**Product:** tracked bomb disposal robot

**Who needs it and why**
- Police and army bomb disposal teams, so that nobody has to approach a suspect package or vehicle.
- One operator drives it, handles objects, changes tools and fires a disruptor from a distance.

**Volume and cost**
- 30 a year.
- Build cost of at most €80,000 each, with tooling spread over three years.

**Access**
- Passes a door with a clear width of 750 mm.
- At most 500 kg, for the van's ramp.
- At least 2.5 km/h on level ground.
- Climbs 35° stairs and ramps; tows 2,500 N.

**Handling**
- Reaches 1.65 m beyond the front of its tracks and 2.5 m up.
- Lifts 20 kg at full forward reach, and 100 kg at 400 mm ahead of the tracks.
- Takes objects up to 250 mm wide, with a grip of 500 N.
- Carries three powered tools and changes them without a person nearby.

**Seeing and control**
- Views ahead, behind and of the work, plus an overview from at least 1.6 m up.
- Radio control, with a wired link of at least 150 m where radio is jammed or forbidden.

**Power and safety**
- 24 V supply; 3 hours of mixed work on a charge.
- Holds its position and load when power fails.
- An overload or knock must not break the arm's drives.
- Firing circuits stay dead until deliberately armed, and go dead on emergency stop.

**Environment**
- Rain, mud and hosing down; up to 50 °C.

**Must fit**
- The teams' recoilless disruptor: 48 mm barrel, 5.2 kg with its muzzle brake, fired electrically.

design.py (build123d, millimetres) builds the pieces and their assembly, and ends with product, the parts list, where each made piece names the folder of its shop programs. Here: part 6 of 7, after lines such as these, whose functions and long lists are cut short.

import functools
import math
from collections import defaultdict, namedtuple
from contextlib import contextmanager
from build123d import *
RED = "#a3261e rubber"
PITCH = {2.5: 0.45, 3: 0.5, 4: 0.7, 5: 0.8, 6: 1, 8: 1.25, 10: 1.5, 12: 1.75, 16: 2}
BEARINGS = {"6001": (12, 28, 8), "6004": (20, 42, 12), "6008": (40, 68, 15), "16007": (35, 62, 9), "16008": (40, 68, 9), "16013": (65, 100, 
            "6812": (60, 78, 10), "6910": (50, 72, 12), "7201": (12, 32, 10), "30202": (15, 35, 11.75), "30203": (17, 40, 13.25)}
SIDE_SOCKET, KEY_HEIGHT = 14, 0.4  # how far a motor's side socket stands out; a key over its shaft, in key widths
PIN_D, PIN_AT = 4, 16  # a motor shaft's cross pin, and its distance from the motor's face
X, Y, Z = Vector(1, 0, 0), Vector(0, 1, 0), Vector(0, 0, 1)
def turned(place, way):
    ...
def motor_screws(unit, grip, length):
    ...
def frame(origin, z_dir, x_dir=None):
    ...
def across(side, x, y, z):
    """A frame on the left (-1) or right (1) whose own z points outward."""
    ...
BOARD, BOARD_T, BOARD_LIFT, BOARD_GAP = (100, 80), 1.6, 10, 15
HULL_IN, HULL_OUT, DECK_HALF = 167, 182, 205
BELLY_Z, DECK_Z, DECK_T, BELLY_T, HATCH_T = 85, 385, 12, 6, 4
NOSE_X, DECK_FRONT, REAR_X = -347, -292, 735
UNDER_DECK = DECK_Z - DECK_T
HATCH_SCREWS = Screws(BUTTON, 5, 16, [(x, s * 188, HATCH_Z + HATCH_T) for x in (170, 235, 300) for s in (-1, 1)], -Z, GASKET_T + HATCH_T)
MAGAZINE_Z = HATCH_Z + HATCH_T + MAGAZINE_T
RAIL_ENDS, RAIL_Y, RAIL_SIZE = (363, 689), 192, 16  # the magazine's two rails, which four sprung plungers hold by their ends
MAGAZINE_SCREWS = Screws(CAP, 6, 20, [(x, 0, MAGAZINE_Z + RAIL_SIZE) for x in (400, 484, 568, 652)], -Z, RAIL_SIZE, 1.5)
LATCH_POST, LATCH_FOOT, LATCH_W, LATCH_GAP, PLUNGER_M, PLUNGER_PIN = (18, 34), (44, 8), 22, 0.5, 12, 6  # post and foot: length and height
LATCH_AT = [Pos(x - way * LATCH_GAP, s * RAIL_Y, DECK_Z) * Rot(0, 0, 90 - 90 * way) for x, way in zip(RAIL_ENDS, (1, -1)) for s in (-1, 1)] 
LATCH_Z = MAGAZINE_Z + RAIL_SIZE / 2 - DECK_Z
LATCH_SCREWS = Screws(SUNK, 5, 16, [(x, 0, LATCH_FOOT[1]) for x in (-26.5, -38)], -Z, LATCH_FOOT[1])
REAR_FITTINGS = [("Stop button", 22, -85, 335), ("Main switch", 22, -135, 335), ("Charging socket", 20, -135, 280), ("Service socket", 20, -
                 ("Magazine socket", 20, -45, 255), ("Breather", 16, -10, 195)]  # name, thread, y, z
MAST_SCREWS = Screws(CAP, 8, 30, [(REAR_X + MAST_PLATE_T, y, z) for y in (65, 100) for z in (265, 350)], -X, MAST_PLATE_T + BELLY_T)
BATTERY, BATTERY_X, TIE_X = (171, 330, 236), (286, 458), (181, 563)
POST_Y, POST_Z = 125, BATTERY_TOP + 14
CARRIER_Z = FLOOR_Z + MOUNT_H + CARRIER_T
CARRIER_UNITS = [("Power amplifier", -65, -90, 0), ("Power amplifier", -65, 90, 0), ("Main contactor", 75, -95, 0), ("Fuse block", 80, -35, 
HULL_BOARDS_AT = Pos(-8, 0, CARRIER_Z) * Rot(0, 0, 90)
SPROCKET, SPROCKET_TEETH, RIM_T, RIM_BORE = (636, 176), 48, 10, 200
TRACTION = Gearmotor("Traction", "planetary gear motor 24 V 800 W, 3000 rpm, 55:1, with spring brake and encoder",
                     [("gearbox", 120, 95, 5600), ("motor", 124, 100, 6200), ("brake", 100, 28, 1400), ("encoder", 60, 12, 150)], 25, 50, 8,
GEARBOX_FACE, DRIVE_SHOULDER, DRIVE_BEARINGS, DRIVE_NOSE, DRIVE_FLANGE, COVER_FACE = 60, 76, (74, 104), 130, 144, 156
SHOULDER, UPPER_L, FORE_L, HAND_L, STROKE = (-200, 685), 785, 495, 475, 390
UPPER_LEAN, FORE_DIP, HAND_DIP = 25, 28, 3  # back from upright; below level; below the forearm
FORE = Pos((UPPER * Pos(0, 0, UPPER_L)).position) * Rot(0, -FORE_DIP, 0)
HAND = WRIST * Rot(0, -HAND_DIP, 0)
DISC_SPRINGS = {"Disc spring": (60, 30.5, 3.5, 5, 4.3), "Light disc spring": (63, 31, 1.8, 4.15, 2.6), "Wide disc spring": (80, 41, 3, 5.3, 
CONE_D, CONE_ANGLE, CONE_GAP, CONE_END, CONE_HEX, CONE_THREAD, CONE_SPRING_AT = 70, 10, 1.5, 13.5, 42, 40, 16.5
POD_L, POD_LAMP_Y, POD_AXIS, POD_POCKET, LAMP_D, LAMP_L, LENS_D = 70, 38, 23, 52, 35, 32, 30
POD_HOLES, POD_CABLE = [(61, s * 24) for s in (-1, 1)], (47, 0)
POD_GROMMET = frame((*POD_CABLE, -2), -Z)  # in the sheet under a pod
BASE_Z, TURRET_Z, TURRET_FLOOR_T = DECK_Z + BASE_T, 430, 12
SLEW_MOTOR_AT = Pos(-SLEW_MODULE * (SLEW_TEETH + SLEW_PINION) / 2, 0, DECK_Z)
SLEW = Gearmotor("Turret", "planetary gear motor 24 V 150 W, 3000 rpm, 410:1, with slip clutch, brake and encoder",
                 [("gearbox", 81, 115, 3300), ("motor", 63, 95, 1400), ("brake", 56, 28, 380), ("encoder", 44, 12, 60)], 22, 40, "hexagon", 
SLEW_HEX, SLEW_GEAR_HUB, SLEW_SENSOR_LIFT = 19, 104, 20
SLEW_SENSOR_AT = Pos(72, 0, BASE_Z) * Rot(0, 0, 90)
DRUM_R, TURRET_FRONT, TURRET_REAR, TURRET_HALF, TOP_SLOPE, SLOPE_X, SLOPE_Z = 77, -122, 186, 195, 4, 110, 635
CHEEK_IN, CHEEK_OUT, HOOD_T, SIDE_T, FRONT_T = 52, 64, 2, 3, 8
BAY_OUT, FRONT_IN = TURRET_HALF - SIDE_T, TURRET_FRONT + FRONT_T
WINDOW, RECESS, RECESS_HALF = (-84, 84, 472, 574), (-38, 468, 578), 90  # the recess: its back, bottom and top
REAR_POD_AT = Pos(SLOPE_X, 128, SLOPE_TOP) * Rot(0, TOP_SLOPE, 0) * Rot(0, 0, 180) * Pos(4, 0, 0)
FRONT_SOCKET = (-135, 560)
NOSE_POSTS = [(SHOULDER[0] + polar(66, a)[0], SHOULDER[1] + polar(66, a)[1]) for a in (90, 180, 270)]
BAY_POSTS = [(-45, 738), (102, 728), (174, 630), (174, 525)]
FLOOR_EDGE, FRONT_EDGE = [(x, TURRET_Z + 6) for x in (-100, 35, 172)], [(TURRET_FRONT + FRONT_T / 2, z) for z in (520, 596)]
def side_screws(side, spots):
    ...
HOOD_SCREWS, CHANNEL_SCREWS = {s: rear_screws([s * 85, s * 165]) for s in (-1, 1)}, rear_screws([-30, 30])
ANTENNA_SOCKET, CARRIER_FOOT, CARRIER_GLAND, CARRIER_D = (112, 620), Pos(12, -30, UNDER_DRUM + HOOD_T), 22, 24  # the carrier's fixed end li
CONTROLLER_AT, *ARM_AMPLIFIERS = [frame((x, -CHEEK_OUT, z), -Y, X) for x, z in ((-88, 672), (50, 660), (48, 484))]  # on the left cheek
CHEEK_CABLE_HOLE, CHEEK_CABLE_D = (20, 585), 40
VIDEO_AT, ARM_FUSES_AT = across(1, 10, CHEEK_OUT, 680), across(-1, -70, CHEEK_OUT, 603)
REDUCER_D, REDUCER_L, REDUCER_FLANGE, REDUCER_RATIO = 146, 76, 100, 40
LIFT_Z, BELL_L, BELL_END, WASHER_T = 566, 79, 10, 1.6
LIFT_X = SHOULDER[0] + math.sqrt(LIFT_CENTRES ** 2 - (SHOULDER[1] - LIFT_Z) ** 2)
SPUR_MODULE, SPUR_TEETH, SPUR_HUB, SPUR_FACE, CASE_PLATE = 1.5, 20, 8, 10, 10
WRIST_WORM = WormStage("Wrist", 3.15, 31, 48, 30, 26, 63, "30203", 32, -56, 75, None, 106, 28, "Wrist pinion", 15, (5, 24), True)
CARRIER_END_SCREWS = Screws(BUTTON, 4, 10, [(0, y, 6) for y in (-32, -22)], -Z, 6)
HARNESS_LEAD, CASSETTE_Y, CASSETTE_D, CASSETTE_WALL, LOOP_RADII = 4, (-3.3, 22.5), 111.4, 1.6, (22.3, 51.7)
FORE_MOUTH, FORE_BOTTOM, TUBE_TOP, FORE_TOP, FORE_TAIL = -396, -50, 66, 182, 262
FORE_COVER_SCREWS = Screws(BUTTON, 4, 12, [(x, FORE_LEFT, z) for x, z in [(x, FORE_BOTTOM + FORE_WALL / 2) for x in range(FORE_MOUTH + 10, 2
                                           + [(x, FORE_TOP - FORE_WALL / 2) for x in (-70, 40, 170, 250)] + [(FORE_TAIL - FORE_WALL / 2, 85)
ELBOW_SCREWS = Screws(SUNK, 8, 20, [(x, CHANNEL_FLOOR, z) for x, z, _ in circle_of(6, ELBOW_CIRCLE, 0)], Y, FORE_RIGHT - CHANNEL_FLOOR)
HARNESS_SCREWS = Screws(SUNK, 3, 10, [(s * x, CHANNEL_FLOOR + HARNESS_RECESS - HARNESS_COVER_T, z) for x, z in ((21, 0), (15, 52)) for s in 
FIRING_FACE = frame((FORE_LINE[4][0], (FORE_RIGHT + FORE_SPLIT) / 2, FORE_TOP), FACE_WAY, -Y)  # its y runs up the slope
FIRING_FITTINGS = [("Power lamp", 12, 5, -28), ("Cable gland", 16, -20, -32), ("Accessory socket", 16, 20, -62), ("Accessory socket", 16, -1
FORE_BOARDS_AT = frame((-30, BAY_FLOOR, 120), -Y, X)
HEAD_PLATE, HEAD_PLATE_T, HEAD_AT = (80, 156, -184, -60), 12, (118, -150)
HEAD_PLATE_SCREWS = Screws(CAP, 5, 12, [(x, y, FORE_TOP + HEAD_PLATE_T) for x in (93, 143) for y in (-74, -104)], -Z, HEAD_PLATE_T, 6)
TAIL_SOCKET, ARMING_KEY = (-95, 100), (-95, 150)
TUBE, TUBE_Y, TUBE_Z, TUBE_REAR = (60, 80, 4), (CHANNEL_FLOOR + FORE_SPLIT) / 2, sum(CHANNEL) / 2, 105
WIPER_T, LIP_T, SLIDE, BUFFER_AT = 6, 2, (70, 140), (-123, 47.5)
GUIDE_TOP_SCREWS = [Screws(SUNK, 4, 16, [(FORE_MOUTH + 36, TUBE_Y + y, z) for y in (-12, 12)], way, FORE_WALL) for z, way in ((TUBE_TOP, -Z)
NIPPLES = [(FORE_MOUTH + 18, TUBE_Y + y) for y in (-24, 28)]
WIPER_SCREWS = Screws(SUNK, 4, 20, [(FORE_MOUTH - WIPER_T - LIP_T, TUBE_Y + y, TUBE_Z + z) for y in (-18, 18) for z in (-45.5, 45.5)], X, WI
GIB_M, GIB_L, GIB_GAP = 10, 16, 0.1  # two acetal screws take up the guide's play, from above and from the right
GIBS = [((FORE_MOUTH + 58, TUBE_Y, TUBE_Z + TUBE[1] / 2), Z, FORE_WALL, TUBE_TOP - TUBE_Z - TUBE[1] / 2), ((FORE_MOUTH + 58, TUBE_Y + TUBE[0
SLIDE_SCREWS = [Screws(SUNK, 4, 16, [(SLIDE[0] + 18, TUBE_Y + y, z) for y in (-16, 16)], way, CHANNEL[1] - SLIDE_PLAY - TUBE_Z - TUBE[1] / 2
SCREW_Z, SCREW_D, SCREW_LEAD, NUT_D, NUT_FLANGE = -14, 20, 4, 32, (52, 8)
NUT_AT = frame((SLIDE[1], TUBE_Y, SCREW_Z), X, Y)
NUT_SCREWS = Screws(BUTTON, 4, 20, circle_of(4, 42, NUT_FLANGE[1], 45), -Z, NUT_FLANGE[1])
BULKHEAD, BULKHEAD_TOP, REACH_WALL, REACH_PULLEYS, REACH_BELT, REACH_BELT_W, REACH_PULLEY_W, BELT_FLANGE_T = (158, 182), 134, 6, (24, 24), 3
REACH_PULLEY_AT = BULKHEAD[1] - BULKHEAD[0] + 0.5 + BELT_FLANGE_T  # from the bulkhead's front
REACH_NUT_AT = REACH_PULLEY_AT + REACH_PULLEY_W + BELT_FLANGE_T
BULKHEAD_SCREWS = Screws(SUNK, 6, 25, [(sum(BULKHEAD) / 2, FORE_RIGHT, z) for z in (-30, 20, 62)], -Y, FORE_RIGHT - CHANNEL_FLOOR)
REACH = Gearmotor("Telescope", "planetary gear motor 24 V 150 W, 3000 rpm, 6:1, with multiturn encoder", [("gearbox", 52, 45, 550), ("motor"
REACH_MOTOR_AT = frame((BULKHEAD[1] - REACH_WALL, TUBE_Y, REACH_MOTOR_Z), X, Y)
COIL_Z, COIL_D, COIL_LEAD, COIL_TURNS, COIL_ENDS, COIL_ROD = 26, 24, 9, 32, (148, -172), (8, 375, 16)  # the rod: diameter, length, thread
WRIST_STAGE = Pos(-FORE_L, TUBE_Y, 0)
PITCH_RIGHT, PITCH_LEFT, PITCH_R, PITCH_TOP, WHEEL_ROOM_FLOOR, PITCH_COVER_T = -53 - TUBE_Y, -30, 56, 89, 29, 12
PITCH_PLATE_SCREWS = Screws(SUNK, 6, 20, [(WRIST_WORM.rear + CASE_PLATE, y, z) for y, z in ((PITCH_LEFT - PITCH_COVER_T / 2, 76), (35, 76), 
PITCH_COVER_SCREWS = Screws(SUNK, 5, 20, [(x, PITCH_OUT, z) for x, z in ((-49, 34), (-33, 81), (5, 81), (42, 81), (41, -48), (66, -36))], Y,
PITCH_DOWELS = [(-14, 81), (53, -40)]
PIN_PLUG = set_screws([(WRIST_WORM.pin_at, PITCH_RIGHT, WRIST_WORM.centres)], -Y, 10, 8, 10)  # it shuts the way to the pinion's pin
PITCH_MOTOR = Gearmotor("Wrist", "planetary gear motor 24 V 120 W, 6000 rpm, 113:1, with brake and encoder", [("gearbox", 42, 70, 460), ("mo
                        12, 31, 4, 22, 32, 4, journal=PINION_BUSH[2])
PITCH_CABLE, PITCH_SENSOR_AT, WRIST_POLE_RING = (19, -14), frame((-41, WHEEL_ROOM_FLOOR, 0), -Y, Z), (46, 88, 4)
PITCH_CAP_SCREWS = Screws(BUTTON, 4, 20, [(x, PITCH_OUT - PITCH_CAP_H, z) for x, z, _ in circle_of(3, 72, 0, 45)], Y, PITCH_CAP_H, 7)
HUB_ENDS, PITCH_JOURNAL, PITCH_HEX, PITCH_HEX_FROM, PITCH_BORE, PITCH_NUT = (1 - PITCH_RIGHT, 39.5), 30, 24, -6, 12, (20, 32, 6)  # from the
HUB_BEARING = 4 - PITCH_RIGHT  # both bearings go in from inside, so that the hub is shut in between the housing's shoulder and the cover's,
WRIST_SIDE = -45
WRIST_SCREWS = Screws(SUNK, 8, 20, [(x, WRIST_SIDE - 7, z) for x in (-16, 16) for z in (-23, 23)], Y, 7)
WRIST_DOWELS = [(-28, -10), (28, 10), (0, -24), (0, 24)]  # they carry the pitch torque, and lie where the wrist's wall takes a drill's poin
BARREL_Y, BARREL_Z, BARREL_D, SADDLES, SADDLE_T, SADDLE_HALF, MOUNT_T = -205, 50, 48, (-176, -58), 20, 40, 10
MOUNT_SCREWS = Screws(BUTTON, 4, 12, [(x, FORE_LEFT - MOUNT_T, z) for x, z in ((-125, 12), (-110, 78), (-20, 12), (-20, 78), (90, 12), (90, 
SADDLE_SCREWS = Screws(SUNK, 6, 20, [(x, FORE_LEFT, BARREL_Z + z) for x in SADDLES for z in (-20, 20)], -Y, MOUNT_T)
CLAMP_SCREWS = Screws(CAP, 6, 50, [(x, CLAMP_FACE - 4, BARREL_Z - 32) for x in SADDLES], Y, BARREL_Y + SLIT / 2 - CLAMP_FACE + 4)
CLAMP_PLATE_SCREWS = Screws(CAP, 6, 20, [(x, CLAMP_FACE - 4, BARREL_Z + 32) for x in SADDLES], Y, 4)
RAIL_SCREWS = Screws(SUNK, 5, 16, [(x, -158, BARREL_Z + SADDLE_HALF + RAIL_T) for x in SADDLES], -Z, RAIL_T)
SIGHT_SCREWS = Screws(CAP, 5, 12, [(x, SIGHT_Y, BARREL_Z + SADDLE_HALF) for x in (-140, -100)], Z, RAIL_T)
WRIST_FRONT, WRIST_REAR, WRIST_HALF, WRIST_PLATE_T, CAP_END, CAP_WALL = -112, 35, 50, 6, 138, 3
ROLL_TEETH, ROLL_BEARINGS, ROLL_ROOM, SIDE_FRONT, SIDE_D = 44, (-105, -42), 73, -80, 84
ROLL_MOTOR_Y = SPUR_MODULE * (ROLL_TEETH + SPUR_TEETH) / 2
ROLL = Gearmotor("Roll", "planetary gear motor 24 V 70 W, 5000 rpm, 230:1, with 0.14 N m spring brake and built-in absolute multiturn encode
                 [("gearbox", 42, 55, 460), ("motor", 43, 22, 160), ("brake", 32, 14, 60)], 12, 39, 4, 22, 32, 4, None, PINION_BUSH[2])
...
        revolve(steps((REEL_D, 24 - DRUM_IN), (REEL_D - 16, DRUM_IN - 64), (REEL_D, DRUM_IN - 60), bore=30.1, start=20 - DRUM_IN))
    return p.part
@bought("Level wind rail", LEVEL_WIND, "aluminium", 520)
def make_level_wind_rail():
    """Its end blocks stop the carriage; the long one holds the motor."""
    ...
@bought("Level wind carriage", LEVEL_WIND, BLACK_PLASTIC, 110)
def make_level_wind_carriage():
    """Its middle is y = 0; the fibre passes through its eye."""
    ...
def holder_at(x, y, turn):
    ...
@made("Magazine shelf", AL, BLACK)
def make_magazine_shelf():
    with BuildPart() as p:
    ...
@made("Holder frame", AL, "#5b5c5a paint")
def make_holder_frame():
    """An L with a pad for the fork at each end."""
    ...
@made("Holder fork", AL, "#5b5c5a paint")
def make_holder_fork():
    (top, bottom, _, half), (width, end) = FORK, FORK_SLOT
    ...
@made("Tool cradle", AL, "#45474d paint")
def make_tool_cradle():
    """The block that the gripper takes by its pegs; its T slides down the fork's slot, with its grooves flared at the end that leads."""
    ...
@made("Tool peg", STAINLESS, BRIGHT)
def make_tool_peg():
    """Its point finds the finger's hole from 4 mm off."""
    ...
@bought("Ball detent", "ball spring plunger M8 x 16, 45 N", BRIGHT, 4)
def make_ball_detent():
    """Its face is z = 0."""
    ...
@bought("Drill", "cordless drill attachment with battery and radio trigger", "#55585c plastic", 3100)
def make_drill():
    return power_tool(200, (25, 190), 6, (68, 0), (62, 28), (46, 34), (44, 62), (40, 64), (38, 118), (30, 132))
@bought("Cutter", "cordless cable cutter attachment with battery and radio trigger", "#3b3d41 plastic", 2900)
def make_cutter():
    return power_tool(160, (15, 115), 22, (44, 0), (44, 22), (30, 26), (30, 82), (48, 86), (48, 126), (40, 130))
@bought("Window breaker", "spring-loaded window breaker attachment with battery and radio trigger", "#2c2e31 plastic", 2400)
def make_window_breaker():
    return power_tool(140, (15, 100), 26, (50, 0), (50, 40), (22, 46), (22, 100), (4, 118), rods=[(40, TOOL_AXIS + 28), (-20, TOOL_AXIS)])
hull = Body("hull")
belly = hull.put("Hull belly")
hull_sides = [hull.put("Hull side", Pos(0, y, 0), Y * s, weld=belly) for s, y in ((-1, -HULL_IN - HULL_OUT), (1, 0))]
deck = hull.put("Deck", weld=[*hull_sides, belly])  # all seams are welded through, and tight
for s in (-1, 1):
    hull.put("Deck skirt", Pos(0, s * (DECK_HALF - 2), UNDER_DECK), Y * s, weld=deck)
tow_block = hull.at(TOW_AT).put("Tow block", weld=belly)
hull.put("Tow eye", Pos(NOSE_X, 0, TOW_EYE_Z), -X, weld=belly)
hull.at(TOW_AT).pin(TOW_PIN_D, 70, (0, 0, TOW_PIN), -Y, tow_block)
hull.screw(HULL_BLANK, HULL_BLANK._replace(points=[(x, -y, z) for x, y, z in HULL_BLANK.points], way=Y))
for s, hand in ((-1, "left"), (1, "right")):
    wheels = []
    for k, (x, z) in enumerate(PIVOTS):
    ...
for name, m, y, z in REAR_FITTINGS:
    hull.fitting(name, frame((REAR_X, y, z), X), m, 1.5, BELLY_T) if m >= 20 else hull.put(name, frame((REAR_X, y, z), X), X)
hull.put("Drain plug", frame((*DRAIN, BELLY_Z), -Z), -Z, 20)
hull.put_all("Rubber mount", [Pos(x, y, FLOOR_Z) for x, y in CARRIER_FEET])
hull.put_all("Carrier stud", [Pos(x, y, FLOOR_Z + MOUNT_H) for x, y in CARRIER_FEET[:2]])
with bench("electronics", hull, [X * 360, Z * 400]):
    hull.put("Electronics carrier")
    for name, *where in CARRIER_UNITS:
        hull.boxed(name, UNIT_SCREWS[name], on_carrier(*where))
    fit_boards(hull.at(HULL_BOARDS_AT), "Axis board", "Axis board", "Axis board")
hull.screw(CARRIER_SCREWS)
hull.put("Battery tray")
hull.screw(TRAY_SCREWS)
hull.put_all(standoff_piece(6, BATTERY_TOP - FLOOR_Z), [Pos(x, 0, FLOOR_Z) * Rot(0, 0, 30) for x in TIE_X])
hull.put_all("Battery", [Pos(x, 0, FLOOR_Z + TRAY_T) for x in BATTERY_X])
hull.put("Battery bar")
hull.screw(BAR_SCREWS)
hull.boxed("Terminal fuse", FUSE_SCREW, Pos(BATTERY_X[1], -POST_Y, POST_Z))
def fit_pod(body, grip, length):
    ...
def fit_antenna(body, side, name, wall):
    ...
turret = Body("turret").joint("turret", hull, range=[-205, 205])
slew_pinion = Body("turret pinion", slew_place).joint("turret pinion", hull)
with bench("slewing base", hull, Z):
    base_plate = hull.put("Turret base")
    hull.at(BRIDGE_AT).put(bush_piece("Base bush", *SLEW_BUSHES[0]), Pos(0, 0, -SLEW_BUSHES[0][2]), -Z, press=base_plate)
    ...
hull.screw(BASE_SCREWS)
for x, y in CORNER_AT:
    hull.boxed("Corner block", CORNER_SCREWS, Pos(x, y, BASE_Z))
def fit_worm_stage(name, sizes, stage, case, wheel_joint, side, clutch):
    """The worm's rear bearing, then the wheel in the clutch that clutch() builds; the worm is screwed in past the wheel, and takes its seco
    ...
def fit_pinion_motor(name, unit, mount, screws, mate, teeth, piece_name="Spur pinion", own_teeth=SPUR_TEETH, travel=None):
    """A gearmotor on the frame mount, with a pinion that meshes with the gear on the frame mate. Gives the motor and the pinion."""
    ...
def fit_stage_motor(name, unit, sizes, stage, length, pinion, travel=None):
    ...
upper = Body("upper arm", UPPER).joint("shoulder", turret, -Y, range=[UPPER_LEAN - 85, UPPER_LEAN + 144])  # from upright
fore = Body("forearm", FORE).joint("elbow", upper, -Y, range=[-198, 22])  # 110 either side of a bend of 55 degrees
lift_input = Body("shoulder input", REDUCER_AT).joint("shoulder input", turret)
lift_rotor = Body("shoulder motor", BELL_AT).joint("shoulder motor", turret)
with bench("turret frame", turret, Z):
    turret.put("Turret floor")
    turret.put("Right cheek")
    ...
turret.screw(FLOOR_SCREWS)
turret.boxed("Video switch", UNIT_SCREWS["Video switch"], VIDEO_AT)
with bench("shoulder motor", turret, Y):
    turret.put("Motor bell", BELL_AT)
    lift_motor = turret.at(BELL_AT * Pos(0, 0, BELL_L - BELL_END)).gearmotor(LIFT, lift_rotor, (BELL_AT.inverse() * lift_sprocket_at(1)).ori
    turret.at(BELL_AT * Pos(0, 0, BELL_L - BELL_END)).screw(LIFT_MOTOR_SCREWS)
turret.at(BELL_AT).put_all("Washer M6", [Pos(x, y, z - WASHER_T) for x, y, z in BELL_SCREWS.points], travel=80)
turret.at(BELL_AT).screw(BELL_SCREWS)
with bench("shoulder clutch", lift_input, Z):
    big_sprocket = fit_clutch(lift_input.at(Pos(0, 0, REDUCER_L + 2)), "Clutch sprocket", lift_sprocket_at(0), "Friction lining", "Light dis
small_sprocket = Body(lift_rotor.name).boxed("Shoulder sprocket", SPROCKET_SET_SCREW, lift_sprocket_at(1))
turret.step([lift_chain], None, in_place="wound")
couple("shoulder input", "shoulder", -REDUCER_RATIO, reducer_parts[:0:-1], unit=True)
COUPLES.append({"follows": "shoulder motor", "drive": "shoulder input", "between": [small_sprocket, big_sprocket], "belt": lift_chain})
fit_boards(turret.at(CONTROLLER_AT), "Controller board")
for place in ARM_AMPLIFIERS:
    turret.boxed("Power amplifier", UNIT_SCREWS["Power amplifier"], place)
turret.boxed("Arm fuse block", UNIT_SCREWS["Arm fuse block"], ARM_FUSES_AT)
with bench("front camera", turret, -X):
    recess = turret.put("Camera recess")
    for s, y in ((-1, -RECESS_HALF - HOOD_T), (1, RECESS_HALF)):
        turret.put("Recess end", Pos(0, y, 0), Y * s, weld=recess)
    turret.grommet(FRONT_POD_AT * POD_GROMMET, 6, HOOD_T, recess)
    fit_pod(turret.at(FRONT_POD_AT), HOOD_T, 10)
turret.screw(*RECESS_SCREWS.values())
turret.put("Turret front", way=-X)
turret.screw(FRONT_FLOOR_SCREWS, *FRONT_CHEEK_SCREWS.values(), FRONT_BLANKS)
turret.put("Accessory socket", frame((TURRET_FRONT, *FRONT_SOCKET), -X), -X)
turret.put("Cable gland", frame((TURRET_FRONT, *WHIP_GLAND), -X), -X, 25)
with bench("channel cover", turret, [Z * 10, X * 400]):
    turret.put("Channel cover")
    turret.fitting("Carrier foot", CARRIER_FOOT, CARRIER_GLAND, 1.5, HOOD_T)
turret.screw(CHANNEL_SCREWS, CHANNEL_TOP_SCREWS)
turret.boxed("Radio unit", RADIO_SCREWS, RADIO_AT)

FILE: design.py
for s, hand in ((-1, "Left"), (1, "Right")):
    turret.put_all(standoff_piece(4, BAY_OUT - CHEEK_OUT), [across(s, x, CHEEK_OUT, z) for x, z in BAY_POSTS + NOSE_POSTS * (s < 0)], Y * s)
    if s > 0:
        turret.put_all(standoff_piece(4, BAY_OUT - CHEEK_OUT - REDUCER_L), [across(s, x, CHEEK_OUT + REDUCER_L, z) for x, z in NOSE_POSTS], Y)
    with bench(hand + " hood", turret, Y * s):
        hood_copy = turret.put(hand + " hood")
        if s > 0:
            turret.grommet(REAR_POD_AT * POD_GROMMET, 6, HOOD_T, hood_copy)
            fit_pod(turret.at(REAR_POD_AT), HOOD_T, 10)
        else:
            fit_antenna(turret, s, "Rod antenna", HOOD_T)
    turret.screw(HOOD_SCREWS[s])
    with bench(hand + " side", turret, Y * s):
        turret.put(hand + " turret side")
        fit_antenna(turret, s, "Whip antenna", SIDE_T) if s > 0 else turret.fitting("Antenna socket", across(s, ANTENNA_SOCKET[0], TURRET_HALF, ANTENNA_SOCKET[1]), 12, 1, SIDE_T)
    turret.screw(side_screws(s, NOSE_POSTS + BAY_POSTS + FLOOR_EDGE + FRONT_EDGE))


def fit_cone_clutch(wheel, wheel_place):
    """The wrist's slip clutch; gives its wheel. Under overload the wheel slips on its cones; here they are one body"""
    hub = pitch_axis.put("Cone hub")
    copy = Body(wrist.name, wheel_place).put(wheel, way=-Z)
    pitch_axis.put("Cone ring")
    pitch_axis.put("Wide disc spring", Pos(0, 0, CONE_SPRING_AT))
    pitch_axis.put("Lock nut M40", Pos(0, 0, CONE_SPRING_AT + DISC_SPRINGS["Wide disc spring"][-1]))
    pitch_axis.put("Wrist pole ring", Pos(0, 0, -CONE_END - WRIST_POLE_RING[2]), -Z, glue=hub)
    return copy


def fit_wrist_pitch(motor_pinion):
    """The worm drive at the tube's end: a closed gearbox with a hollow shaft, before the hand comes."""
    with bench("wrist pitch", slide, -X):
        case = pitch_stage.put("Pitch housing")
        rings = [pitch_axis.bearing("16008", HUB_BEARING, wrist, slide, Z, case)]
        pitch_stage.put("Pinion bush", frame((WRIST_WORM.rear - WRIST_WORM.pocket, 0, WRIST_WORM.motor_z), -X), X, 40, press=case)
        pitch_stage.boxed("Angle sensor", SENSOR_SCREWS, PITCH_SENSOR_AT)
        couple("wrist motor", "wrist worm", 1, (motor_pinion, fit_worm_stage("wrist worm", WRIST_WORM, pitch_stage, case, "wrist pitch", -1, fit_cone_clutch)))
        pitch_stage.screw(PIN_PLUG)
        for x, z in PITCH_DOWELS:
            pitch_stage.pin(6, 16, (x, PITCH_LEFT, z), -Y, case)
        with bench("pitch cover", slide, -Y):
            rings.append(pitch_axis.bearing("16007", -PITCH_LEFT, wrist, slide, -Z, pitch_stage.put("Pitch cover")))
        pressed("Cone hub-1", *rings)
        pitch_stage.screw(PITCH_COVER_SCREWS)
    pitch_stage.screw(PITCH_PLATE_SCREWS)


# ---- Forearm: the telescope is built aside and laid into its channel from the left
slide = Body("telescope", FORE).joint("telescope", fore, -X, "slide", range=[0, STROKE])
pitch_stage, screw_axis = slide.at(WRIST_STAGE), fore.at(frame((BULKHEAD[0], TUBE_Y, SCREW_Z), X, Y))
wrist = Body("wrist", HAND).joint("wrist pitch", slide, Y, range=[HAND_DIP - 95, HAND_DIP + 120])
pitch_axis = wrist.at(frame((0, TUBE_Y, 0), -Y, X))
lead_screw = Body("lead screw", screw_axis.place).joint("lead screw", fore)
reach_rotor = Body("telescope motor", FORE * REACH_MOTOR_AT).joint("telescope motor", fore)
fore.put("Forearm", way=-Y)
fore.screw(ELBOW_SCREWS)
fore.put("Harness cover", way=-Y)
fore.screw(HARNESS_SCREWS)
fit_boards(fore.at(FORE_BOARDS_AT), "Axis board", "Axis board", "Axis board", "Firing board")
with bench("telescope", fore, -Y):
    tube = slide.put("Telescope tube")
    pitch_stage.put("Tube flange", way=-X, weld=tube)
    pitch_motor, pitch_motor_pinion = fit_stage_motor("wrist motor", PITCH_MOTOR, WRIST_WORM, pitch_stage, 16, "Pitch pinion", 600)
    fit_wrist_pitch(pitch_motor_pinion)
    with bench("front guide", fore, X, 600):
        front_guide = fore.put("Front guide")
        fore.put("Wiper lip", way=-X)
        fore.put("Wiper frame", way=-X)
        fore.screw(WIPER_SCREWS)
    rear_slide = slide.put("Rear slide", way=X)
    slide.screw(*SLIDE_SCREWS)
    screw_parts = [lead_screw.copy("Lead screw"), slide.copy("Lead nut", NUT_AT)]
    slide.step(screw_parts, X, 500)
    slide.at(NUT_AT).screw(NUT_SCREWS)
    with bench("bulkhead", fore, X, 500):
        bulkhead, thickness = fore.put("Bulkhead"), BULKHEAD[1] - BULKHEAD[0]
        pressed(screw_parts[0], screw_axis.bearing("7201", 0, lead_screw, fore, -Z, bulkhead), screw_axis.bearing("7201", thickness - BEARINGS["7201"][2], lead_screw, fore, Z, bulkhead))
        buffer = fore.put("Arm bumper", frame((BULKHEAD[0], *BUFFER_AT), -X), -X)
        fore.put("Coil rod", frame((BULKHEAD[0], TUBE_Y, COIL_Z), -X), -X)
        reach_motor = fore.at(REACH_MOTOR_AT).gearmotor(REACH, reach_rotor)
        fore.at(REACH_MOTOR_AT).screw(motor_screws(REACH, REACH_WALL, 16))
    lead_screw.put("Shim 12", Pos(0, 0, thickness))
    lead_screw.put("Belt flange", Pos(0, 0, REACH_PULLEY_AT - BELT_FLANGE_T))
    pulleys = []
    for shaft, z in ((reach_rotor, PIN_AT - REACH_PULLEY_W / 2), (lead_screw, REACH_PULLEY_AT)):
        pulleys.append(shaft.put("Telescope pulley", Pos(0, 0, z)))
        shaft.pin(PIN_D, 20, (0, 0, z + REACH_PULLEY_W / 2), X, pulleys[-1])
    belt = fore.put("Telescope belt", frame((BULKHEAD[0] + REACH_PULLEY_AT + (REACH_PULLEY_W - REACH_BELT_W) / 2, TUBE_Y, SCREW_Z), X, Z), X)
    lead_screw.put("Belt flange", Pos(0, 0, REACH_NUT_AT - BELT_FLANGE_T))
    lead_screw.put("Lock nut M12", Pos(0, 0, REACH_NUT_AT))

fore.screw(BULKHEAD_SCREWS, *GUIDE_TOP_SCREWS)
for spot, way, *_ in GIBS:
    fore.put("Gib screw", frame(Vector(spot) + way * GIB_GAP, way), way, 25)
couple("lead screw", "telescope", 360 / SCREW_LEAD, screw_parts, unit=True)
COUPLES.append({"follows": "telescope motor", "drive": "lead screw", "between": pulleys, "belt": belt})
drive("telescope", reach_motor, 1340, 2700, 33, brake=False)  # 0.48 N m x 6 on a 4 mm lead at 30 %; the screw locks itself
drive("wrist pitch", pitch_motor, 250, 400, 10.5)  # 0.19 N m x 113 x 30 at 39 %; the clutch sets the peak
stop("telescope", 0, rear_slide, buffer)
stop("telescope", STROKE, rear_slide, front_guide)
for name, _, x, y in FIRING_FITTINGS:
    fore.at(FIRING_FACE).put(name, Pos(x, y, 0), travel=60)
fore.put("Accessory socket", frame((FORE_TAIL, *TAIL_SOCKET), X), X)
fore.put("Arming key", frame((FORE_TAIL, *ARMING_KEY), X), X)
fore.put_all("Grease nipple", [Pos(x, y, TUBE_TOP) for x, y in NIPPLES], travel=60)
fore.put("Forearm cover", way=-Y)
fore.screw(FORE_COVER_SCREWS)


def fit_jaw(hand, side):
    """Two links and a finger; the left ones are the right ones turned over. Gives the finger's pad."""
    flip, pins = HAND * Rot(90 - 90 * side, 0, 0), []
    finger = Body(f"{hand} finger", flip)
    links = [Body(f"{hand} {kind} link", flip * Pos(*at, 0) * Rot(0, 0, LINK_CLOSED)) for kind, at in (("inner", INNER_PIVOT), ("outer", OUTER_PIVOT))]
    crank = Body(links[0].name, HAND * Pos(CRANK_PIN[0], side * CRANK_PIN[1], 0))
    crank.put("Crank roller", Pos(0, 0, 0.1 - LINK_ROOM - YOKE_T))
    with bench(f"{hand} jaw", gripper, Z):
        tip = finger.put("Finger")
        pad = finger.put("Jaw pad", way=-Y, glue=tip)
        for link, name in zip(links, ("Inner link", "Outer link")):
            link.joint(link.name, gripper, -Z)
            with bench(link.name, link, X):
                pins.append(link.put(name))
                for x in (0, -LINK_L):
                    link.put("Link bush", Pos(x, 0, -LINK_T / 2), press=pins[-1])
            Body(finger.name, link.place).pin(LINK_PIN, FINGER_H, (-LINK_L, 0, 0), Z, tip)
        crank.pin(LINK_PIN, 28, (0, 0, 0), Z, pins[0], hard=True)
    crank.put("Crank roller", Pos(0, 0, LINK_ROOM + 0.1))
    Body(finger.name, links[0].place * Pos(-LINK_L, 0, 0)).joint(finger.name, links[0])
    LOOPS.append({"between": [links[1].name, finger.name], "at": links[1].point(-LINK_L, 0, 0), "axis": gripper.way(Z)})
    LOOPS.append({"between": [crosshead.name, links[0].name], "type": "slot", "at": finger.point(*CRANK_PIN, 0), "axis": gripper.way(Z), "along": gripper.way(Y)})
    return pad


# ---- The hand is built aside, and its pitch shaft slides into the wrist's hub from the right
gripper = Body("gripper", HAND).joint("wrist roll", wrist, -X)
crosshead = Body("crosshead", HAND).joint("jaws", gripper, -X, "slide", range=[0, JAW_STROKE])
jaw_screw = Body("jaw screw", HAND * JAW_MOTOR_AT).joint("jaw screw", gripper)
roll_axis, spindle_axis = wrist.at(ALONG_HAND), gripper.at(ALONG_HAND)
with bench("hand", wrist, Y):
    wrist_body = wrist.put("Wrist body")
    for x, z in WRIST_DOWELS:
        wrist.pin(8, 12, (x, WRIST_SIDE, z), -Y, wrist_body)
    wrist.put("Pitch shaft", frame((0, WRIST_SIDE, 0), -Y, X), -Y)
    wrist.screw(WRIST_SCREWS)
    rings = [roll_axis.bearing("6910", ROLL_BEARINGS[0], gripper, wrist, -Z, wrist_body)]
    spindle_axis.put("Bearing spacer")
    rings.append(roll_axis.bearing("6910", ROLL_BEARINGS[1], gripper, wrist, Z, wrist_body))
    wrist.put("Pinion bush", frame((ROLL_BUSH_X, ROLL_MOTOR_Y, 0), -X), X, 60, press=wrist_body)
    roll_axis.put("Roll seal", Pos(0, 0, WRIST_FRONT), -Z, press=wrist_body)
    with bench("gripper", gripper, -X):
        palm = gripper.put("Gripper body")
        yoke = crosshead.put("Crosshead yoke", Pos(0, 0, -LINK_ROOM - YOKE_T))
        nut = crosshead.put("Crosshead")
        pads = [fit_jaw(hand, s) for hand, s in (("left", -1), ("right", 1))]
        crosshead.put("Crosshead yoke", Pos(0, 0, LINK_ROOM))
        for x, y, z in link_pivots(-2):
            gripper.pin(LINK_PIN, 45, (x, y, z), Z, palm)
        with bench("gripper lid", gripper, Z):
            gripper.put("Gripper lid")
            fit_pod(gripper.at(HAND_POD_AT), LID_TOP - YOKE_ROOM, 16)
        gripper.screw(LID_SCREWS)
        spindle_axis.put("Thrust bearing", Pos(0, 0, THRUST_X - THRUST_T))
        with bench("spindle", gripper, X):
            spindle = spindle_axis.put("Roll spindle")
            jaw_motor = gripper.at(JAW_MOTOR_AT).gearmotor(GRIP, jaw_screw)
            gripper.at(JAW_MOTOR_AT).screw(motor_screws(GRIP, SPINDLE_WEB, 10))
            gripper.at(JAW_MOTOR_AT).put("Rear thrust bearing", Pos(0, 0, SPINDLE_WEB))
            screw = jaw_screw.put("Jaw screw")
            jaw_screw.pin(PIN_D, 20, (0, 0, PIN_AT), X, screw)
        gripper.screw(FLANGE_SCREWS)
    pressed(spindle, *rings)
    roll_gear = spindle_axis.put("Roll gear")
    spindle_axis.put("Spindle nut", Pos(0, 0, ROLL_FACE[1]))
    with bench("wrist plate", wrist, X):
        wrist.grommet(frame((WRIST_REAR, *WRIST_CABLE), -X), 12, WRIST_PLATE_T, wrist.put("Wrist plate"))
        roll_motor, roll_pinion = fit_pinion_motor("roll motor", ROLL, wrist.at(ROLL_MOTOR_AT), motor_screws(ROLL, WRIST_PLATE_T, 12), spindle_axis.place, ROLL_TEETH, "Roll pinion")
        roll_axis.put("Slip ring stator")
        wrist.screw(SLIP_RING_SCREWS)
        spindle_axis.put("Slip ring rotor", way=-Z)
    wrist.screw(WRIST_PLATE_SCREWS)
    wrist.put_all(standoff_piece(4, CAP_END - CAP_SCREWS.grip - CAP_FROM), [frame((CAP_FROM, y, z), X) for y, z in CAP_POSTS], X)
    wrist.put("Wrist cap", way=X)
    wrist.screw(CAP_SCREWS)
pitch_axis.put("Lock nut M20", Pos(0, 0, HUB_ENDS[1]))
pitch_stage.put("Pitch cap", way=-Y)
pitch_stage.screw(PITCH_CAP_SCREWS)
couple("roll motor", "wrist roll", -ROLL_TEETH / SPUR_TEETH, (roll_pinion, roll_gear))
drive("wrist roll", roll_motor, 42, 66, 60)  # 0.134 N m x 230 x 44 / 20 at 62 %
couple("jaw screw", "jaws", -360 / PITCH[JAW_SCREW_D], (screw, nut))
# 0.164 N m x 83 at 74 % is 10 N m. On the greased M12 screw, which locks itself, that is 9.6 kN, and 7.4 kN with a thread friction of 0.17; 7.2 kN give 600 N at the fingers.
drive("jaws", jaw_motor, 7200, 9000, 2.4, brake=False)
stop("jaws", 0, *pads)
stop("jaws", JAW_STROKE, yoke, palm)

# ---- Disruptor and sight
barrel_axis = fore.at(frame((0, BARREL_Y, BARREL_Z), X, Y))
with bench("accessory mount", fore, -Y):
    fore.put("Accessory plate")
    saddles = fore.put_all("Barrel collar", [Pos(x, 0, 0) for x in SADDLES], -Y)
    fore.screw(SADDLE_SCREWS)
fore.screw(MOUNT_SCREWS)
barrel_axis.put("Disruptor", travel=600, clamp=saddles)
barrel_axis.put("Muzzle brake", way=-Z, travel=30)
fore.put("Clamp plate", way=-Y)
fore.screw(CLAMP_PLATE_SCREWS, CLAMP_SCREWS)
with bench("sight", fore, Z):
    fore.put("Sight rail")
    fore.put("Sight")
    fore.screw(SIGHT_SCREWS)
fore.screw(RAIL_SCREWS)


def fit_head(name, base, pan, dip, outlet):
    """A pan-tilt head in its socket on the frame base, turned left by pan and down by dip; its gland points along outlet. Gives the gland's frame."""
    post = base.at(Pos(0, 0, YOKE_Z))
    yoke = Body(f"{name} yoke", post.place * Rot(0, 0, pan)).joint(f"{name} pan", base, range=[-175 - pan, 175 - pan])
    camera = Body(f"{name} camera", yoke.place * Pos(0, 0, TILT_Z) * Rot(0, -dip, 0)).joint(f"{name} tilt", yoke, Y, range=[dip - 75, dip + 90])
    rotor = Body(f"{name} pan motor", meshing(post.place, PAN_TEETH[0], yoke.place * PAN_MOTOR_AT, PAN_TEETH[1])).joint(f"{name} pan motor", yoke)
    barrel, inner = camera.at(ALONG_HAND), YOKE_HALF - LEG_T
    gland = base.at(frame((SOCKET_D / 2 - 3, 0, SOCKET_CABLE_Z), X, outlet))
    socket = base.put("Head socket")
    base.screw(SOCKET_SCREWS)
    gland.put("Angled gland", travel=20)
    base.pin(4, 30, (*SPIGOT_KEY, 15), Z, socket)
    with bench(f"{name} head", base, Z):
        foot = yoke.put("Yoke base")
        pan_motor = yoke.at(PAN_MOTOR_AT).gearmotor(HEAD_MOTOR, rotor, ((yoke.place * PAN_MOTOR_AT).inverse() * rotor.place).orientation.Z)
        yoke.at(PAN_MOTOR_AT).screw(motor_screws(HEAD_MOTOR, 4, 10))
        pinion = rotor.boxed("Pan pinion", PINION_SET_SCREW, Pos(0, 0, PAN_MOTOR_Z - PAN_FACE[1]))
        rings = [yoke.bearing("6805", z, post, yoke, way, foot) for z, way in zip(PAN_BEARINGS, (-Z, Z))]
        spigot = post.put("Head spigot", way=-Z, press=rings)
        post.step([post.copy("Circlip 25", Pos(0, 0, PAN_BEARINGS[1] + BEARINGS["6805"][2]))], None, in_place="opened")
        yoke.put("Yoke floor", Pos(0, 0, -YOKE_LID_T), -Z)
        yoke.put("Yoke lid", Pos(0, 0, YOKE_BASE))
        yoke.screw(*YOKE_LID_SCREWS)
        with bench(f"{name} camera", yoke, Z):
            shell = barrel.put("Camera shell")
            barrel.put("Zoom camera", way=-Z)
            barrel.screw(ZOOM_SET_SCREW)
            mount = camera.at(TILT_MOTOR_AT)
            tilt_motor = [mount.copy(f"Head {part[0]}") for part in HEAD_MOTOR.parts] + [yoke.copy("Head output shaft", Pos(0, 0, TILT_Z) * TILT_MOTOR_AT)]
            camera.step(tilt_motor, [Y * -17, X * 80])
            mount.screw(motor_screws(HEAD_MOTOR, SHELL_FLAT - TILT_MOTOR_AT.position.Y, 10))
            pin = camera.put("Tilt pin", across(-1, 0, SHELL_FLAT, 0), -Y, press=shell)
            barrel.put("Shell cap")
            camera.screw(SHELL_SCREWS)
            with bench(f"{name} lamps", camera, Z):
                camera.put("Lamp housing")
                camera.put_all("Lamp", [frame((TWIN_X[0] + LAMP_L + 1, s * TWIN_Y, TWIN_Z), -X) for s in (-1, 1)], -X, 40)
                camera.screw(TWIN_SET_SCREWS)
            camera.screw(TWIN_SCREWS)
            hub = yoke.boxed("Tilt hub", HUB_SET_SCREW, across(1, 0, inner, TILT_Z))
            yoke.put("Yoke leg", way=Y, press=hub)
            with bench(f"{name} left leg", yoke, -Y):
                pressed(pin, yoke.at(across(-1, 0, inner, TILT_Z)).bearing("6801", 0, camera, yoke, -Z, yoke.put("Yoke leg", Rot(0, 0, 180))))
        yoke.screw(LEG_SCREWS)
    base.put("Star knob", frame((0.025 - SPIGOT_D / 2, 0, KNOB_Z), -X), -X, 25)
    couple(rotor.name, f"{name} pan", -PAN_TEETH[0] / PAN_TEETH[1], (pinion, spigot))
    drive(f"{name} pan", pan_motor, 4, 7, 48, brake=False)  # 0.0095 N m x 370 x 2 at 57 %
    drive(f"{name} tilt", tilt_motor[::2], 2, 3.5, 97, brake=False)
    wire_head(base, yoke, camera)
    return gland


def wire_head(base, yoke, camera):
    """From the plug in the socket up the spigot to the pan motor, and through the left leg and the tilt pin to the camera."""
    leg, trunk = LEG_T - 8.5 - YOKE_HALF, [(base, (SOCKET_D / 2 - 4, 0, SOCKET_CABLE_Z), (6, 0, SOCKET_CABLE_Z + 3), (0, 0, 30)), (yoke, (0, 0, 0), (0, 0, YOKE_BASE - 14))]
    cable(3, *trunk, (yoke, (0, 8, YOKE_BASE - 4), (0, 20, YOKE_BASE - 3), (0, 32, YOKE_BASE - 3)))
    cable(3, *trunk, (yoke, (0, -10, YOKE_BASE - 4), (0, -42, YOKE_BASE - 6), (0, -53, YOKE_BASE - 4), (0, leg, YOKE_BASE + 5), (0, leg, TILT_Z - 20), (0, leg, TILT_Z - 6)), (camera, (0, -48, 0), (0, -30, 0), (-4, -12, 0), (0, 3, 0)))
    cable(3, (camera, (0, 3, 4), (-10, -6, 4), (-22, -2, 1), (-30, 0, 0)))
    for s in (-1, 1):
        cable(2, (camera, (-34, s * 8, 7), (TWIN_LEAD_X + 1, s * 12, 16), (TWIN_LEAD_X, s * 12, 40), (TWIN_LEAD_X - 3, s * 16, 49), (TWIN_X[0] + LAMP_L + 1, s * TWIN_Y, TWIN_Z)))


fore.boxed("Head plate", HEAD_PLATE_SCREWS, Location())
arm_gland = fit_head("arm", fore.at(Pos(*HEAD_AT, FORE_TOP + HEAD_PLATE_T)), 0, 18, -Y)

# ---- Mast
mast = hull.at(Pos(*MAST_AT, 0))
inner_mast = Body("inner mast", mast.place).joint("mast", hull, Z, "slide", range=[0, MAST_STROKE])
with bench("mast", hull, X):
    mast_tube = mast.put("Mast tube")
    hull.put("Mast plate", way=-X, weld=mast_tube)
    mast.put("Cable gland", frame((0, -MAST[0] / 2, MAST_FOOT + 35), -Y), -Y, 20)
    with bench("inner mast", mast, Z, 900):
        pole = inner_mast.put("Inner mast")
        inner_mast.put("Mast cap", weld=pole)
        mast.put("Mast guide", way=-Z, travel=800)
        inner_mast.put("Mast slide", way=-Z)
        inner_mast.screw(*MAST_SLIDE_SCREWS)
        ram = [mast.copy("Mast actuator case"), inner_mast.copy("Mast actuator rod")]
        mast.step(ram, -Z, 900)
        inner_mast.screw(RAM_SCREWS[1])
    mast.put("Mast plug", way=-Z)
    mast.screw(RAM_SCREWS[0], *MAST_PLUG_SCREWS, *MAST_GUIDE_SCREWS)
    mast.boxed("Carrier end", CARRIER_END_SCREWS, MAST_CARRIER_AT)
hull.screw(MAST_SCREWS)
hull.put_all(nut_piece(8, 13, 6.8), [frame((REAR_X - BELLY_T, y, z), -X) for _, y, z in MAST_SCREWS.points], [X * -20, Z * 200])
drive("mast", ram, 500, 800, 30, brake=False)
stop("mast", 0, *ram[::-1])
stop("mast", MAST_STROKE, *ram[::-1])
mast_gland = fit_head("mast", inner_mast.at(Pos(0, 0, MAST_CAP + MAST_CAP_T)), -10, 15, -Z)
through_gland = [(x, 0, GLAND_BEND[0]) for x in (GLAND_BEND[1] + 12, GLAND_BEND[1], 14)] + [(0, 0, 2)]

# ---- Hatch, fibre drum and tool magazine
hull.put("Hatch gasket", way=[Z * 15, Y * -450], glue=deck)
hull.put("Battery hatch", way=[Z * 15, Y * -450])
hull.screw(HATCH_SCREWS)
for place in LATCH_AT:
    hull.boxed("Latch block", LATCH_SCREWS, place)
reel = Body("fibre reel", frame((REEL[0], 0, REEL[1]), Y, X)).joint("fibre reel", hull)
wind = Body("level wind", Pos(0, FIBRE_OUTLET[0], 0)).joint("level wind", hull, Y, "slide", range=[y - FIBRE_OUTLET[0] for y in WIND_TRAVEL])
with bench("magazine", hull, [Z * 370, X * -125, Y * -900]):
    hull.put("Magazine base")
    for s in (-1, 1):
        hull.boxed("Magazine rail", MAGAZINE_SCREWS, Pos(0, s * RAIL_Y, 0))
    hull.boxed("Fibre modem", MODEM_SCREWS, MODEM_AT)
    with bench("drum", hull, Z):
        drum_hood = hull.put("Drum hood")
        for s, hand in ((-1, "Left"), (1, "Right")):
            hull.put(f"{hand} drum side", way=Y * s, weld=drum_hood)
        reel_parts = [hull.copy("Reel axle", reel.place), reel.copy("Reel drum")]
        hull.step(reel_parts, -Z)
        hull.screw(*REEL_SCREWS)
    with bench("shelf", hull, Z):
        hull.put("Magazine shelf")
        hull.put_all("Box side", [Pos(0, s * DRUM_EDGE, 0) for s in (-1, 1)], -Z)
        hull.screw(SHELF_SCREWS)
        for name, *where in HOLDERS:  # the gripper draws a tool up its fork; here they stay with the hull
            stand, holder = hull.at(holder_at(*where)), hull.at(holder_at(*where) * SLOPE)
            with bench(name + " holder", hull, Z):
                stand.put_all("Holder frame", [Pos(0, s * FRAME_Y, 0) for s in (-1, 1)])
                fork = stand.boxed("Holder fork", FORK_SCREWS, SLOPE)
                with bench(name, holder, -X, 200):
                    holder.put(name)
                    cradle = holder.put("Tool cradle", way=-Z, rests=fork)
                    holder.screw(TOOL_SCREWS)
                    for x in CRADLE_PEGS:
                        for s in (-1, 1):
                            holder.put("Tool peg", frame((x, s * CRADLE_HALF, CRADLE_T / 2), Y * s), Y * s, 30, press=cradle)
                holder.put_all("Ball detent", [Pos(x, y, 0) for x, y in DETENTS], -Z, 200)
            stand.screw(FRAME_SCREWS)
        wind_parts = [hull.copy("Level wind rail"), wind.copy("Level wind carriage")]
        hull.step(wind_parts, -Z)
        hull.screw(WIND_SCREWS)
    hull.screw(DRUM_FOOT_SCREWS)
    with bench("box cover", hull, X):
        hull.put("Box cover")
        hull.fitting("Fibre outlet", frame((BOX_REAR + SIDE_T, *FIBRE_OUTLET), X), 20, 1.5, SIDE_T)
        hull.fitting("Cable gland", frame((BOX_REAR + SIDE_T, *MAGAZINE_GLAND), X), 16, 1.5, SIDE_T)
    hull.screw(BOX_SCREWS)

for place in LATCH_AT:  # with the four knobs pulled, the magazine lifts off as one; here it stays with the hull
    hull.at(place).put("Latch knob", frame((-LATCH_POST[0], 0, LATCH_Z), -X), -X, 30)
drive("fibre reel", reel_parts, 3, 6, 620, brake=False)
drive("level wind", wind_parts, 60, 120, 20, brake=False)  # 6 W on a lead screw that locks itself, at 20 %
for y in WIND_TRAVEL:
    stop("level wind", y - FIBRE_OUTLET[0], *wind_parts)


# ---- Cables in the hull
OVER_Z = UNDER_DECK - 12
UNIT_TOPS = [(x, y, CARRIER_Z + MAKERS[name]().bounding_box().max.Z) for name, x, y, _ in CARRIER_UNITS]
*TRACK_AMPLIFIERS, CONTACTOR, FUSES, CONVERTER = UNIT_TOPS
SOCKETS = {"axis A": (-29, -33.5), "CAN in": (-7, -33.5), "CAN out": (7, -33.5), "axis B": (29, -33.5), "motor A": (-26, 30), "24 V": (0, 30), "motor B": (26, 30)}  # of an axis board
above = lambda p, dz, dx=0, dy=0: (p[0] + dx, p[1] + dy, p[2] + dz)
behind_wall = {name: (REAR_X + MAKERS[name]().bounding_box().min.Z, y, z) for name, _, y, z in REAR_FITTINGS}
# Single cores of thin wall for 105 C, by their section in mm2: they bear 40, 130 and 200 A. Two-core leads: 5 mm is 1 mm2, 6 is 1.5, 8 is 2.5, 11 is 6 and 14 is 10.
CORE = {4: HARNESS_LEAD, 25: 9, 50: 13}


def plug(stack, k, name):
    """The run from a socket of board k out of the stack's side."""
    (x, y), level = SOCKETS[name], BOARD_LIFT + BOARD_T + k * (BOARD_GAP + BOARD_T)
    return stack, (x, y, level + 3), (x, math.copysign(BOARD[1] / 2 + 2, y), level + 5), (x, math.copysign(BOARD[1] / 2 + 3, y), level + 14)


def back(run):
    return run[0], *run[:0:-1]


def wire_stack(stack, count):
    """24 V and CAN go on from board to board."""
    for k in range(count - 1):
        pair(CORE[4], turned(stack.place, X), plug(stack, k, "24 V"), back(plug(stack, k + 1, "24 V")[:3]))
        cable(3, plug(stack, k, "CAN out"), back(plug(stack, k + 1, "CAN in")[:3]))


def wire_axis(stack, k, axis, power, d, *runs, join):
    """A motor's lead of diameter d, which parts at the point join, in the stack's frame, into its signal end and its two-core power end of diameter power."""
    for name, end in (("axis", 3), ("motor", power)):
        run = plug(stack, k, f"{name} {axis}")
        x, y, _ = run[-1]
        way = [(x, y)] if abs(join[0]) < BOARD[0] / 2 else [(BOARD[0] / 2 - 5, y), (BOARD[0] / 2 + 2, y * 0.95), (BOARD[0] / 2 + 4, y * 0.75)]
        cable(end, (*run[:-1], *[(*spot, join[2]) for spot in way], join))
    cable(d, (stack, join), *runs)


hull_stack, over_stack = hull.at(HULL_BOARDS_AT), lambda x: (x, 0, 90)
cable(CORE[50], (hull, (BATTERY_X[0], POST_Y, POST_Z), (BATTERY_X[0] + 50, POST_Y, OVER_Z - 4), (BATTERY_X[1] - 50, POST_Y, OVER_Z - 4), (BATTERY_X[1], POST_Y, POST_Z)))
cable(CORE[50], (hull, (BATTERY_X[1] + 62, -POST_Y, POST_Z + 14), (BATTERY_X[1] + 95, -127, OVER_Z - 2), (620, -137, 350), above(behind_wall["Main switch"], 0, 0, -7)), finish=RED)
cable(CORE[50], (hull, above(behind_wall["Main switch"], 0, 0, 7), (640, -115, 342), (560, -60, OVER_Z - 8), (230, -60, OVER_Z - 8), (150, -68, 320), above(CONTACTOR, 50, 20), above(CONTACTOR, 0, 10)), finish=RED)
cable(CORE[50], (hull, above(CONTACTOR, 0, -8, 0), above(CONTACTOR, 45, -10, 12), above(FUSES, 80, -12, -5), above(FUSES, 0, -14, -5)), finish=RED)  # the switched busbar
cable(6, (hull, above(CONTACTOR, 0, 12, 5), above(CONTACTOR, 30, 18, 25), above(FUSES, 50, 14, -5), above(FUSES, 0, 15, -5)), finish=RED)  # the busbar that stays live
cable(CORE[50], (hull, (BATTERY_X[0], -POST_Y, POST_Z), (BATTERY_X[0] - 45, -POST_Y, OVER_Z - 6), (180, -130, OVER_Z - 14), (110, -135, 300), above(TRACK_AMPLIFIERS[0], 60, 40, -20), above(TRACK_AMPLIFIERS[0], 0, 25, -8)))
cable(CORE[25], (hull, above(TRACK_AMPLIFIERS[0], 0, 25, 8), (-25, -55, 225), (-25, 55, 225), above(TRACK_AMPLIFIERS[1], 0, 25, -8)))
cable(CORE[25], (hull, above(TRACK_AMPLIFIERS[0], 0, 30), (-10, -80, 215), (50, -50, 215), above(FUSES, 0, -17, 5)))  # the return, to which each branch comes back
for s, amplifier in zip((-1, 1), TRACK_AMPLIFIERS):
    socket = (SPROCKET[0], s * (HULL_OUT + GEARBOX_FACE - sum(part[2] for part in TRACTION.parts[:2]) - TRACTION.parts[2][2] / 2), SPROCKET[1] + TRACTION.parts[2][1] / 2 + SIDE_SOCKET)
    cable(CORE[25], (hull, above(FUSES, 0, -6, 5 * s), above(FUSES, 75, -15, 8 * s), (10, s * 75, 250), above(amplifier, 50, 10), above(amplifier, 0, 5)), finish=RED)
    pair(CORE[25], Y, (hull, above(amplifier, 0, -20), above(amplifier, 90, -10), (110, s * 88, 335), (200, s * 88, OVER_Z - 8), (550, s * 88, OVER_Z - 8), (616, s * 50, 320), above(socket, 40, -6), above(socket, 0, -6)))
    cable(5, (hull, above(amplifier, 0, -30), above(amplifier, 92, -24, 12 * s), (106, s * 102, 338), (200, s * 102, OVER_Z - 8), (555, s * 102, OVER_Z - 8), (632, s * 56, 324), above(socket, 40, 9), above(socket, 0, 9)))  # brake and encoder
cable(8, (hull, above(FUSES, 0, 15, 5), above(FUSES, 45, 5, 25), above(CONVERTER, 35, 0, -30), above(CONVERTER, 0, 0, -18)), finish=RED)
pair(CORE[4], Y, (hull, above(FUSES, 0, 6, 5), above(FUSES, 55, -20, 15), (-20, 0, 205)), back(plug(hull_stack, 2, "24 V")))
wire_stack(hull_stack, 3)
cable(3, plug(hull_stack, 0, "CAN in"), (hull, (38, -20, 190), (0, -75, 200), above(TRACK_AMPLIFIERS[0], 25, 0, 10), above(TRACK_AMPLIFIERS[0], 0, -5, 10)))
cable(3, (hull, above(TRACK_AMPLIFIERS[0], 0, -10, 10), (-50, -70, 200), (-35, 0, 215), (-50, 70, 200), above(TRACK_AMPLIFIERS[1], 0, -10, -10)))
cable(4, (hull, above(TRACK_AMPLIFIERS[1], 0, -5, -10), (-40, 70, 230), (60, 22, 290), (200, 22, OVER_Z - 4), (565, 22, OVER_Z - 4), above(behind_wall["Service socket"], 5, -50), behind_wall["Service socket"]))  # CAN ends here
cable(5, (hull, behind_wall["Stop button"], (650, -75, 345), (560, -30, OVER_Z), (200, -30, OVER_Z), (120, -75, 290), above(CONTACTOR, 0, 0, -6)))
cable(9, (hull, behind_wall["Charging socket"], (650, -140, 290), (570, -150, 348), (505, -153, OVER_Z - 2), (BATTERY_X[1] + 25, -POST_Y - 11, POST_Z + 14)))
cable(4, (hull, behind_wall["Power lamp"], (690, -105, 352), (685, -90, 300), behind_wall["Service socket"]))
to_rear = lambda name, y: (hull, (60, y, 290), (200, y, OVER_Z - 4), (565, y, OVER_Z - 4), above(behind_wall[name], 15, -45), behind_wall[name])
wire_axis(hull_stack, 0, "A", 6, 8, (hull, (-20, -32, 225), (-45, -45, 205), (SLEW_MOTOR_AT.position.X, -42, 160), (SLEW_MOTOR_AT.position.X, -25, 124), (SLEW_MOTOR_AT.position.X, 0, DECK_Z - sum(part[2] for part in SLEW.parts) - 2)), join=over_stack(-30))
wire_axis(hull_stack, 0, "B", 5, 5, to_rear("Cable gland", 36), join=over_stack(30))  # the mast's actuator
for axis, x in (("A", -18), ("B", 18)):
    wire_axis(hull_stack, 1, axis, 3, 3, to_rear("Cable gland", 43 + x / 9), join=over_stack(x))  # the mast head's pan and tilt
wire_axis(hull_stack, 2, "A", 5, 5, to_rear("Magazine socket", 52), join=over_stack(-8))  # the fibre reel
wire_axis(hull_stack, 2, "B", 3, 3, to_rear("Magazine socket", 68), join=over_stack(8))  # its level wind
cable(3, (hull, (SLEW_SENSOR_AT.position.X + 6, 0, BASE_Z + SLEW_SENSOR_LIFT + 5), (90, 8, BASE_Z + 16), (84, 20, BASE_Z + 3), (66, 20, BASE_Z + 1.5), (40, 10, BASE_Z + 1.5), (20, 9, BASE_Z + 1.5), (14, 12, BASE_Z - 8), (14, 12, 300)), back(plug(hull_stack, 0, "axis A")))
cable(7, (hull, (REAR_X + 34, *behind_wall["Magazine socket"][1:]), (810, -60, 258), (850, -110, 290), (845, -145, 370), (790, -148, 425), (BOX_REAR + 25, *MAGAZINE_GLAND), (BOX_REAR - 5, *MAGAZINE_GLAND), (670, -135, 460), (660, -60, 485), (655, 10, MAGAZINE_Z + 45)))
cable(4, (hull, (BOX_REAR - 5, *MAGAZINE_GLAND), (680, -125, 478), (680, 10, 485), (672, 110, 480), (640, 140, 472), (600, 142, 472), (565, 140, 492), (REEL[0] + 35, 140, REEL[1])))  # the reel's motor, from the same lead
cable(3, (hull, (BOX_REAR - 5, *MAGAZINE_GLAND), (686, -125, 472), (686, 10, 480), (680, 120, 486), (660, 146, 486), (WIND_X + WIND_RAIL[0] / 2, 148, 486)))  # and the level wind's
cable(3, (hull, (REEL[0], 10 - DRUM_IN, REEL[1] - 20), (REEL[0] + 8, 10 - DRUM_IN, 440), (560, 10 - DRUM_IN, 408), (610, -140, 404), (632, -80, 412), (640, -58, 436), (648, -35, MAGAZINE_Z + 52), (655, -5, MAGAZINE_Z + 45)), finish="yellow plastic")  # the fibre, from the rotary joint to the modem

# ---- Up the turret's bore, where they twist by 205 degrees either way, and in the turret
top_of = lambda name, place, x=0: tuple((place * Pos(x, 0, MAKERS[name]().bounding_box().max.Z)).position)
ARM_FUSES, video = top_of("Arm fuse block", ARM_FUSES_AT), lambda x: top_of("Video switch", VIDEO_AT, x)
ELBOW_AMPLIFIER, SHOULDER_AMPLIFIER = (top_of("Power amplifier", place) for place in ARM_AMPLIFIERS)
controller = lambda x, y: tuple((CONTROLLER_AT * Pos(x, y, BOARD_LIFT + BOARD_T + 3)).position)
RADIO = (TURRET_REAR, 0, 505)


def through_cheek(side, dx, dz):
    x, z = CHEEK_CABLE_HOLE
    return [(x + dx, side * y, z + dz) for y in (CHEEK_IN - 12, CHEEK_OUT + 12)]


def up_the_bore(d, start, spot, side, *end, finish="black rubber"):
    """spot is the lead's place in the bore, and in the cheek's hole."""
    x, y = spot
    cable(d, start, (hull, (x, y, 330)), (turret, (x, y, 470), (10 + x, y, 545), *through_cheek(side, 0.7 * x, 0.7 * y), *end), finish=finish)


up_the_bore(14, (hull, above(FUSES, 0, 0, -5), above(FUSES, 90, -10)), (-9, -7), -1, (-10, -115, 590), above(ARM_FUSES, 0, 15, -25), above(ARM_FUSES, 0, 8), finish=RED)  # 2 x 10 mm2
up_the_bore(8, (hull, CONVERTER, above(CONVERTER, 70, -10)), (7, -12), -1, (-10, -110, 620), (-100, -110, 722), controller(-29, 36), finish=RED)  # 2 x 2.5 mm2
up_the_bore(3, (hull, above(CONTACTOR, 0, 4, -8), above(CONTACTOR, 70, -10)), (13, 0), -1, (0, -82, 610), (-29, -82, 622), controller(46, 4))  # the contactor's coil, in series with the stop button
up_the_bore(3, plug(hull_stack, 2, "CAN out"), (3, 0), -1, (0, -86, 610), (-29, -86, 622), controller(46, -14))
up_the_bore(4, back(to_rear("Magazine socket", 58)), (9, 8), -1, (-22, -92, 612), (-34, -90, 628), (-95, -86, 626), controller(-17, -36))  # 12 V and data for the fibre modem
up_the_bore(3, back(to_rear("Magazine socket", 63)), (0, 14), 1, (25, 115, 640), video(22))  # video out to the fibre modem
up_the_bore(4, back(to_rear("Cable gland", 30)), (-8, 11), 1, (20, 115, 640), video(16))  # the mast head's camera and lamps
for d, fuse, amplifier, z in ((11, -8, SHOULDER_AMPLIFIER, 540), (9, 2, ELBOW_AMPLIFIER, 640)):  # 2 x 6 and 2 x 4 mm2
    cable(d, (turret, above(ARM_FUSES, 0, fuse), above(ARM_FUSES, 0, fuse, -35), (-5, -140, z), above(amplifier, 0, -25, -25), above(amplifier, 0, -22)), finish=RED)
cable(12, (turret, above(SHOULDER_AMPLIFIER, 0, 20), (85, -142, 505), (108, -142, 550), (LIFT_X, -114, LIFT_Z)))  # 2 x 6 mm2, brake and encoder
cable(3, (turret, controller(46, -14), (-28, -100, 650), above(ELBOW_AMPLIFIER, -5, -30, -14), above(ELBOW_AMPLIFIER, -8, -8)))  # CAN, on to the shoulder's amplifier and the video switch
cable(3, (turret, above(ELBOW_AMPLIFIER, -8, 0), (52, -128, 630), (50, -128, 520), above(SHOULDER_AMPLIFIER, 8)))
cable(4, (turret, controller(46, -14), (-5, -85, 612), *through_cheek(-1, -8, 9)[::-1], *through_cheek(1, -8, 0), (10, 112, 640), video(10)))
cable(3, (turret, (SHOULDER[0] + 41, -CHEEK_OUT - 10, SHOULDER[1]), (-148, -90, 672), controller(-46, -20)))
cable(6, (turret, controller(14, -36), (-20, -100, 618), *through_cheek(-1, 0, 11)[::-1], (35, -10, 540), (120, -2, 503), above(RADIO, 0, 0, -3)))
cable(3, (turret, video(4), (12, 108, 635), *through_cheek(1, 0, -9)[::-1], (35, 10, 540), (120, 4, 503), above(RADIO, 0, 0, 3)))  # video out to the transmitter
cable(4, (turret, video(-2), (0, 108, 635), *through_cheek(1, -9, -6)[::-1], (-10, 10, 592), (-55, 0, 594), (FRONT_IN + 1 + POD_CABLE[0], 0, RECESS[2] + 5), (FRONT_IN + 1 + POD_CABLE[0], 0, RECESS[2] - 6), (FRONT_IN + POD_CABLE[0], 0, 560), (FRONT_IN + 42, 0, 553)))
cable(4, (turret, video(-8), (5, 112, 685), (35, 122, 700)), (turret.at(REAR_POD_AT), (*POD_CABLE, -25), (*POD_CABLE, 8), (41, 0, POD_AXIS)))
cable(3, (turret, controller(-10, 36), (-60, -100, 715), (-32, -92, 690), (-30, -90, 620), (0, -90, 606), *through_cheek(-1, -12, 2)[::-1], (-10, -10, 592), (-55, -3, 594), (FRONT_IN + 1 + POD_CABLE[0], 0, RECESS[2] + 5)))  # the front lamps
cable(3, (turret, controller(9, 36), (-50, -104, 715), (-32, -98, 690), (-30, -96, 620), (5, -94, 606), *through_cheek(-1, 8, 9)[::-1], *through_cheek(1, 8, 0), (45, 110, 660)), (turret.at(REAR_POD_AT), (*POD_CABLE, -25), (*POD_CABLE, -4)))  # the rear lamps
cable(5, (turret, video(-14), (-8, 112, 635), *through_cheek(1, 9, -7)[::-1], *through_cheek(-1, 11, 3), (-20, -125, 565), (-85, -135, 560), (TURRET_FRONT + 7, *FRONT_SOCKET)))  # a socket for a further camera
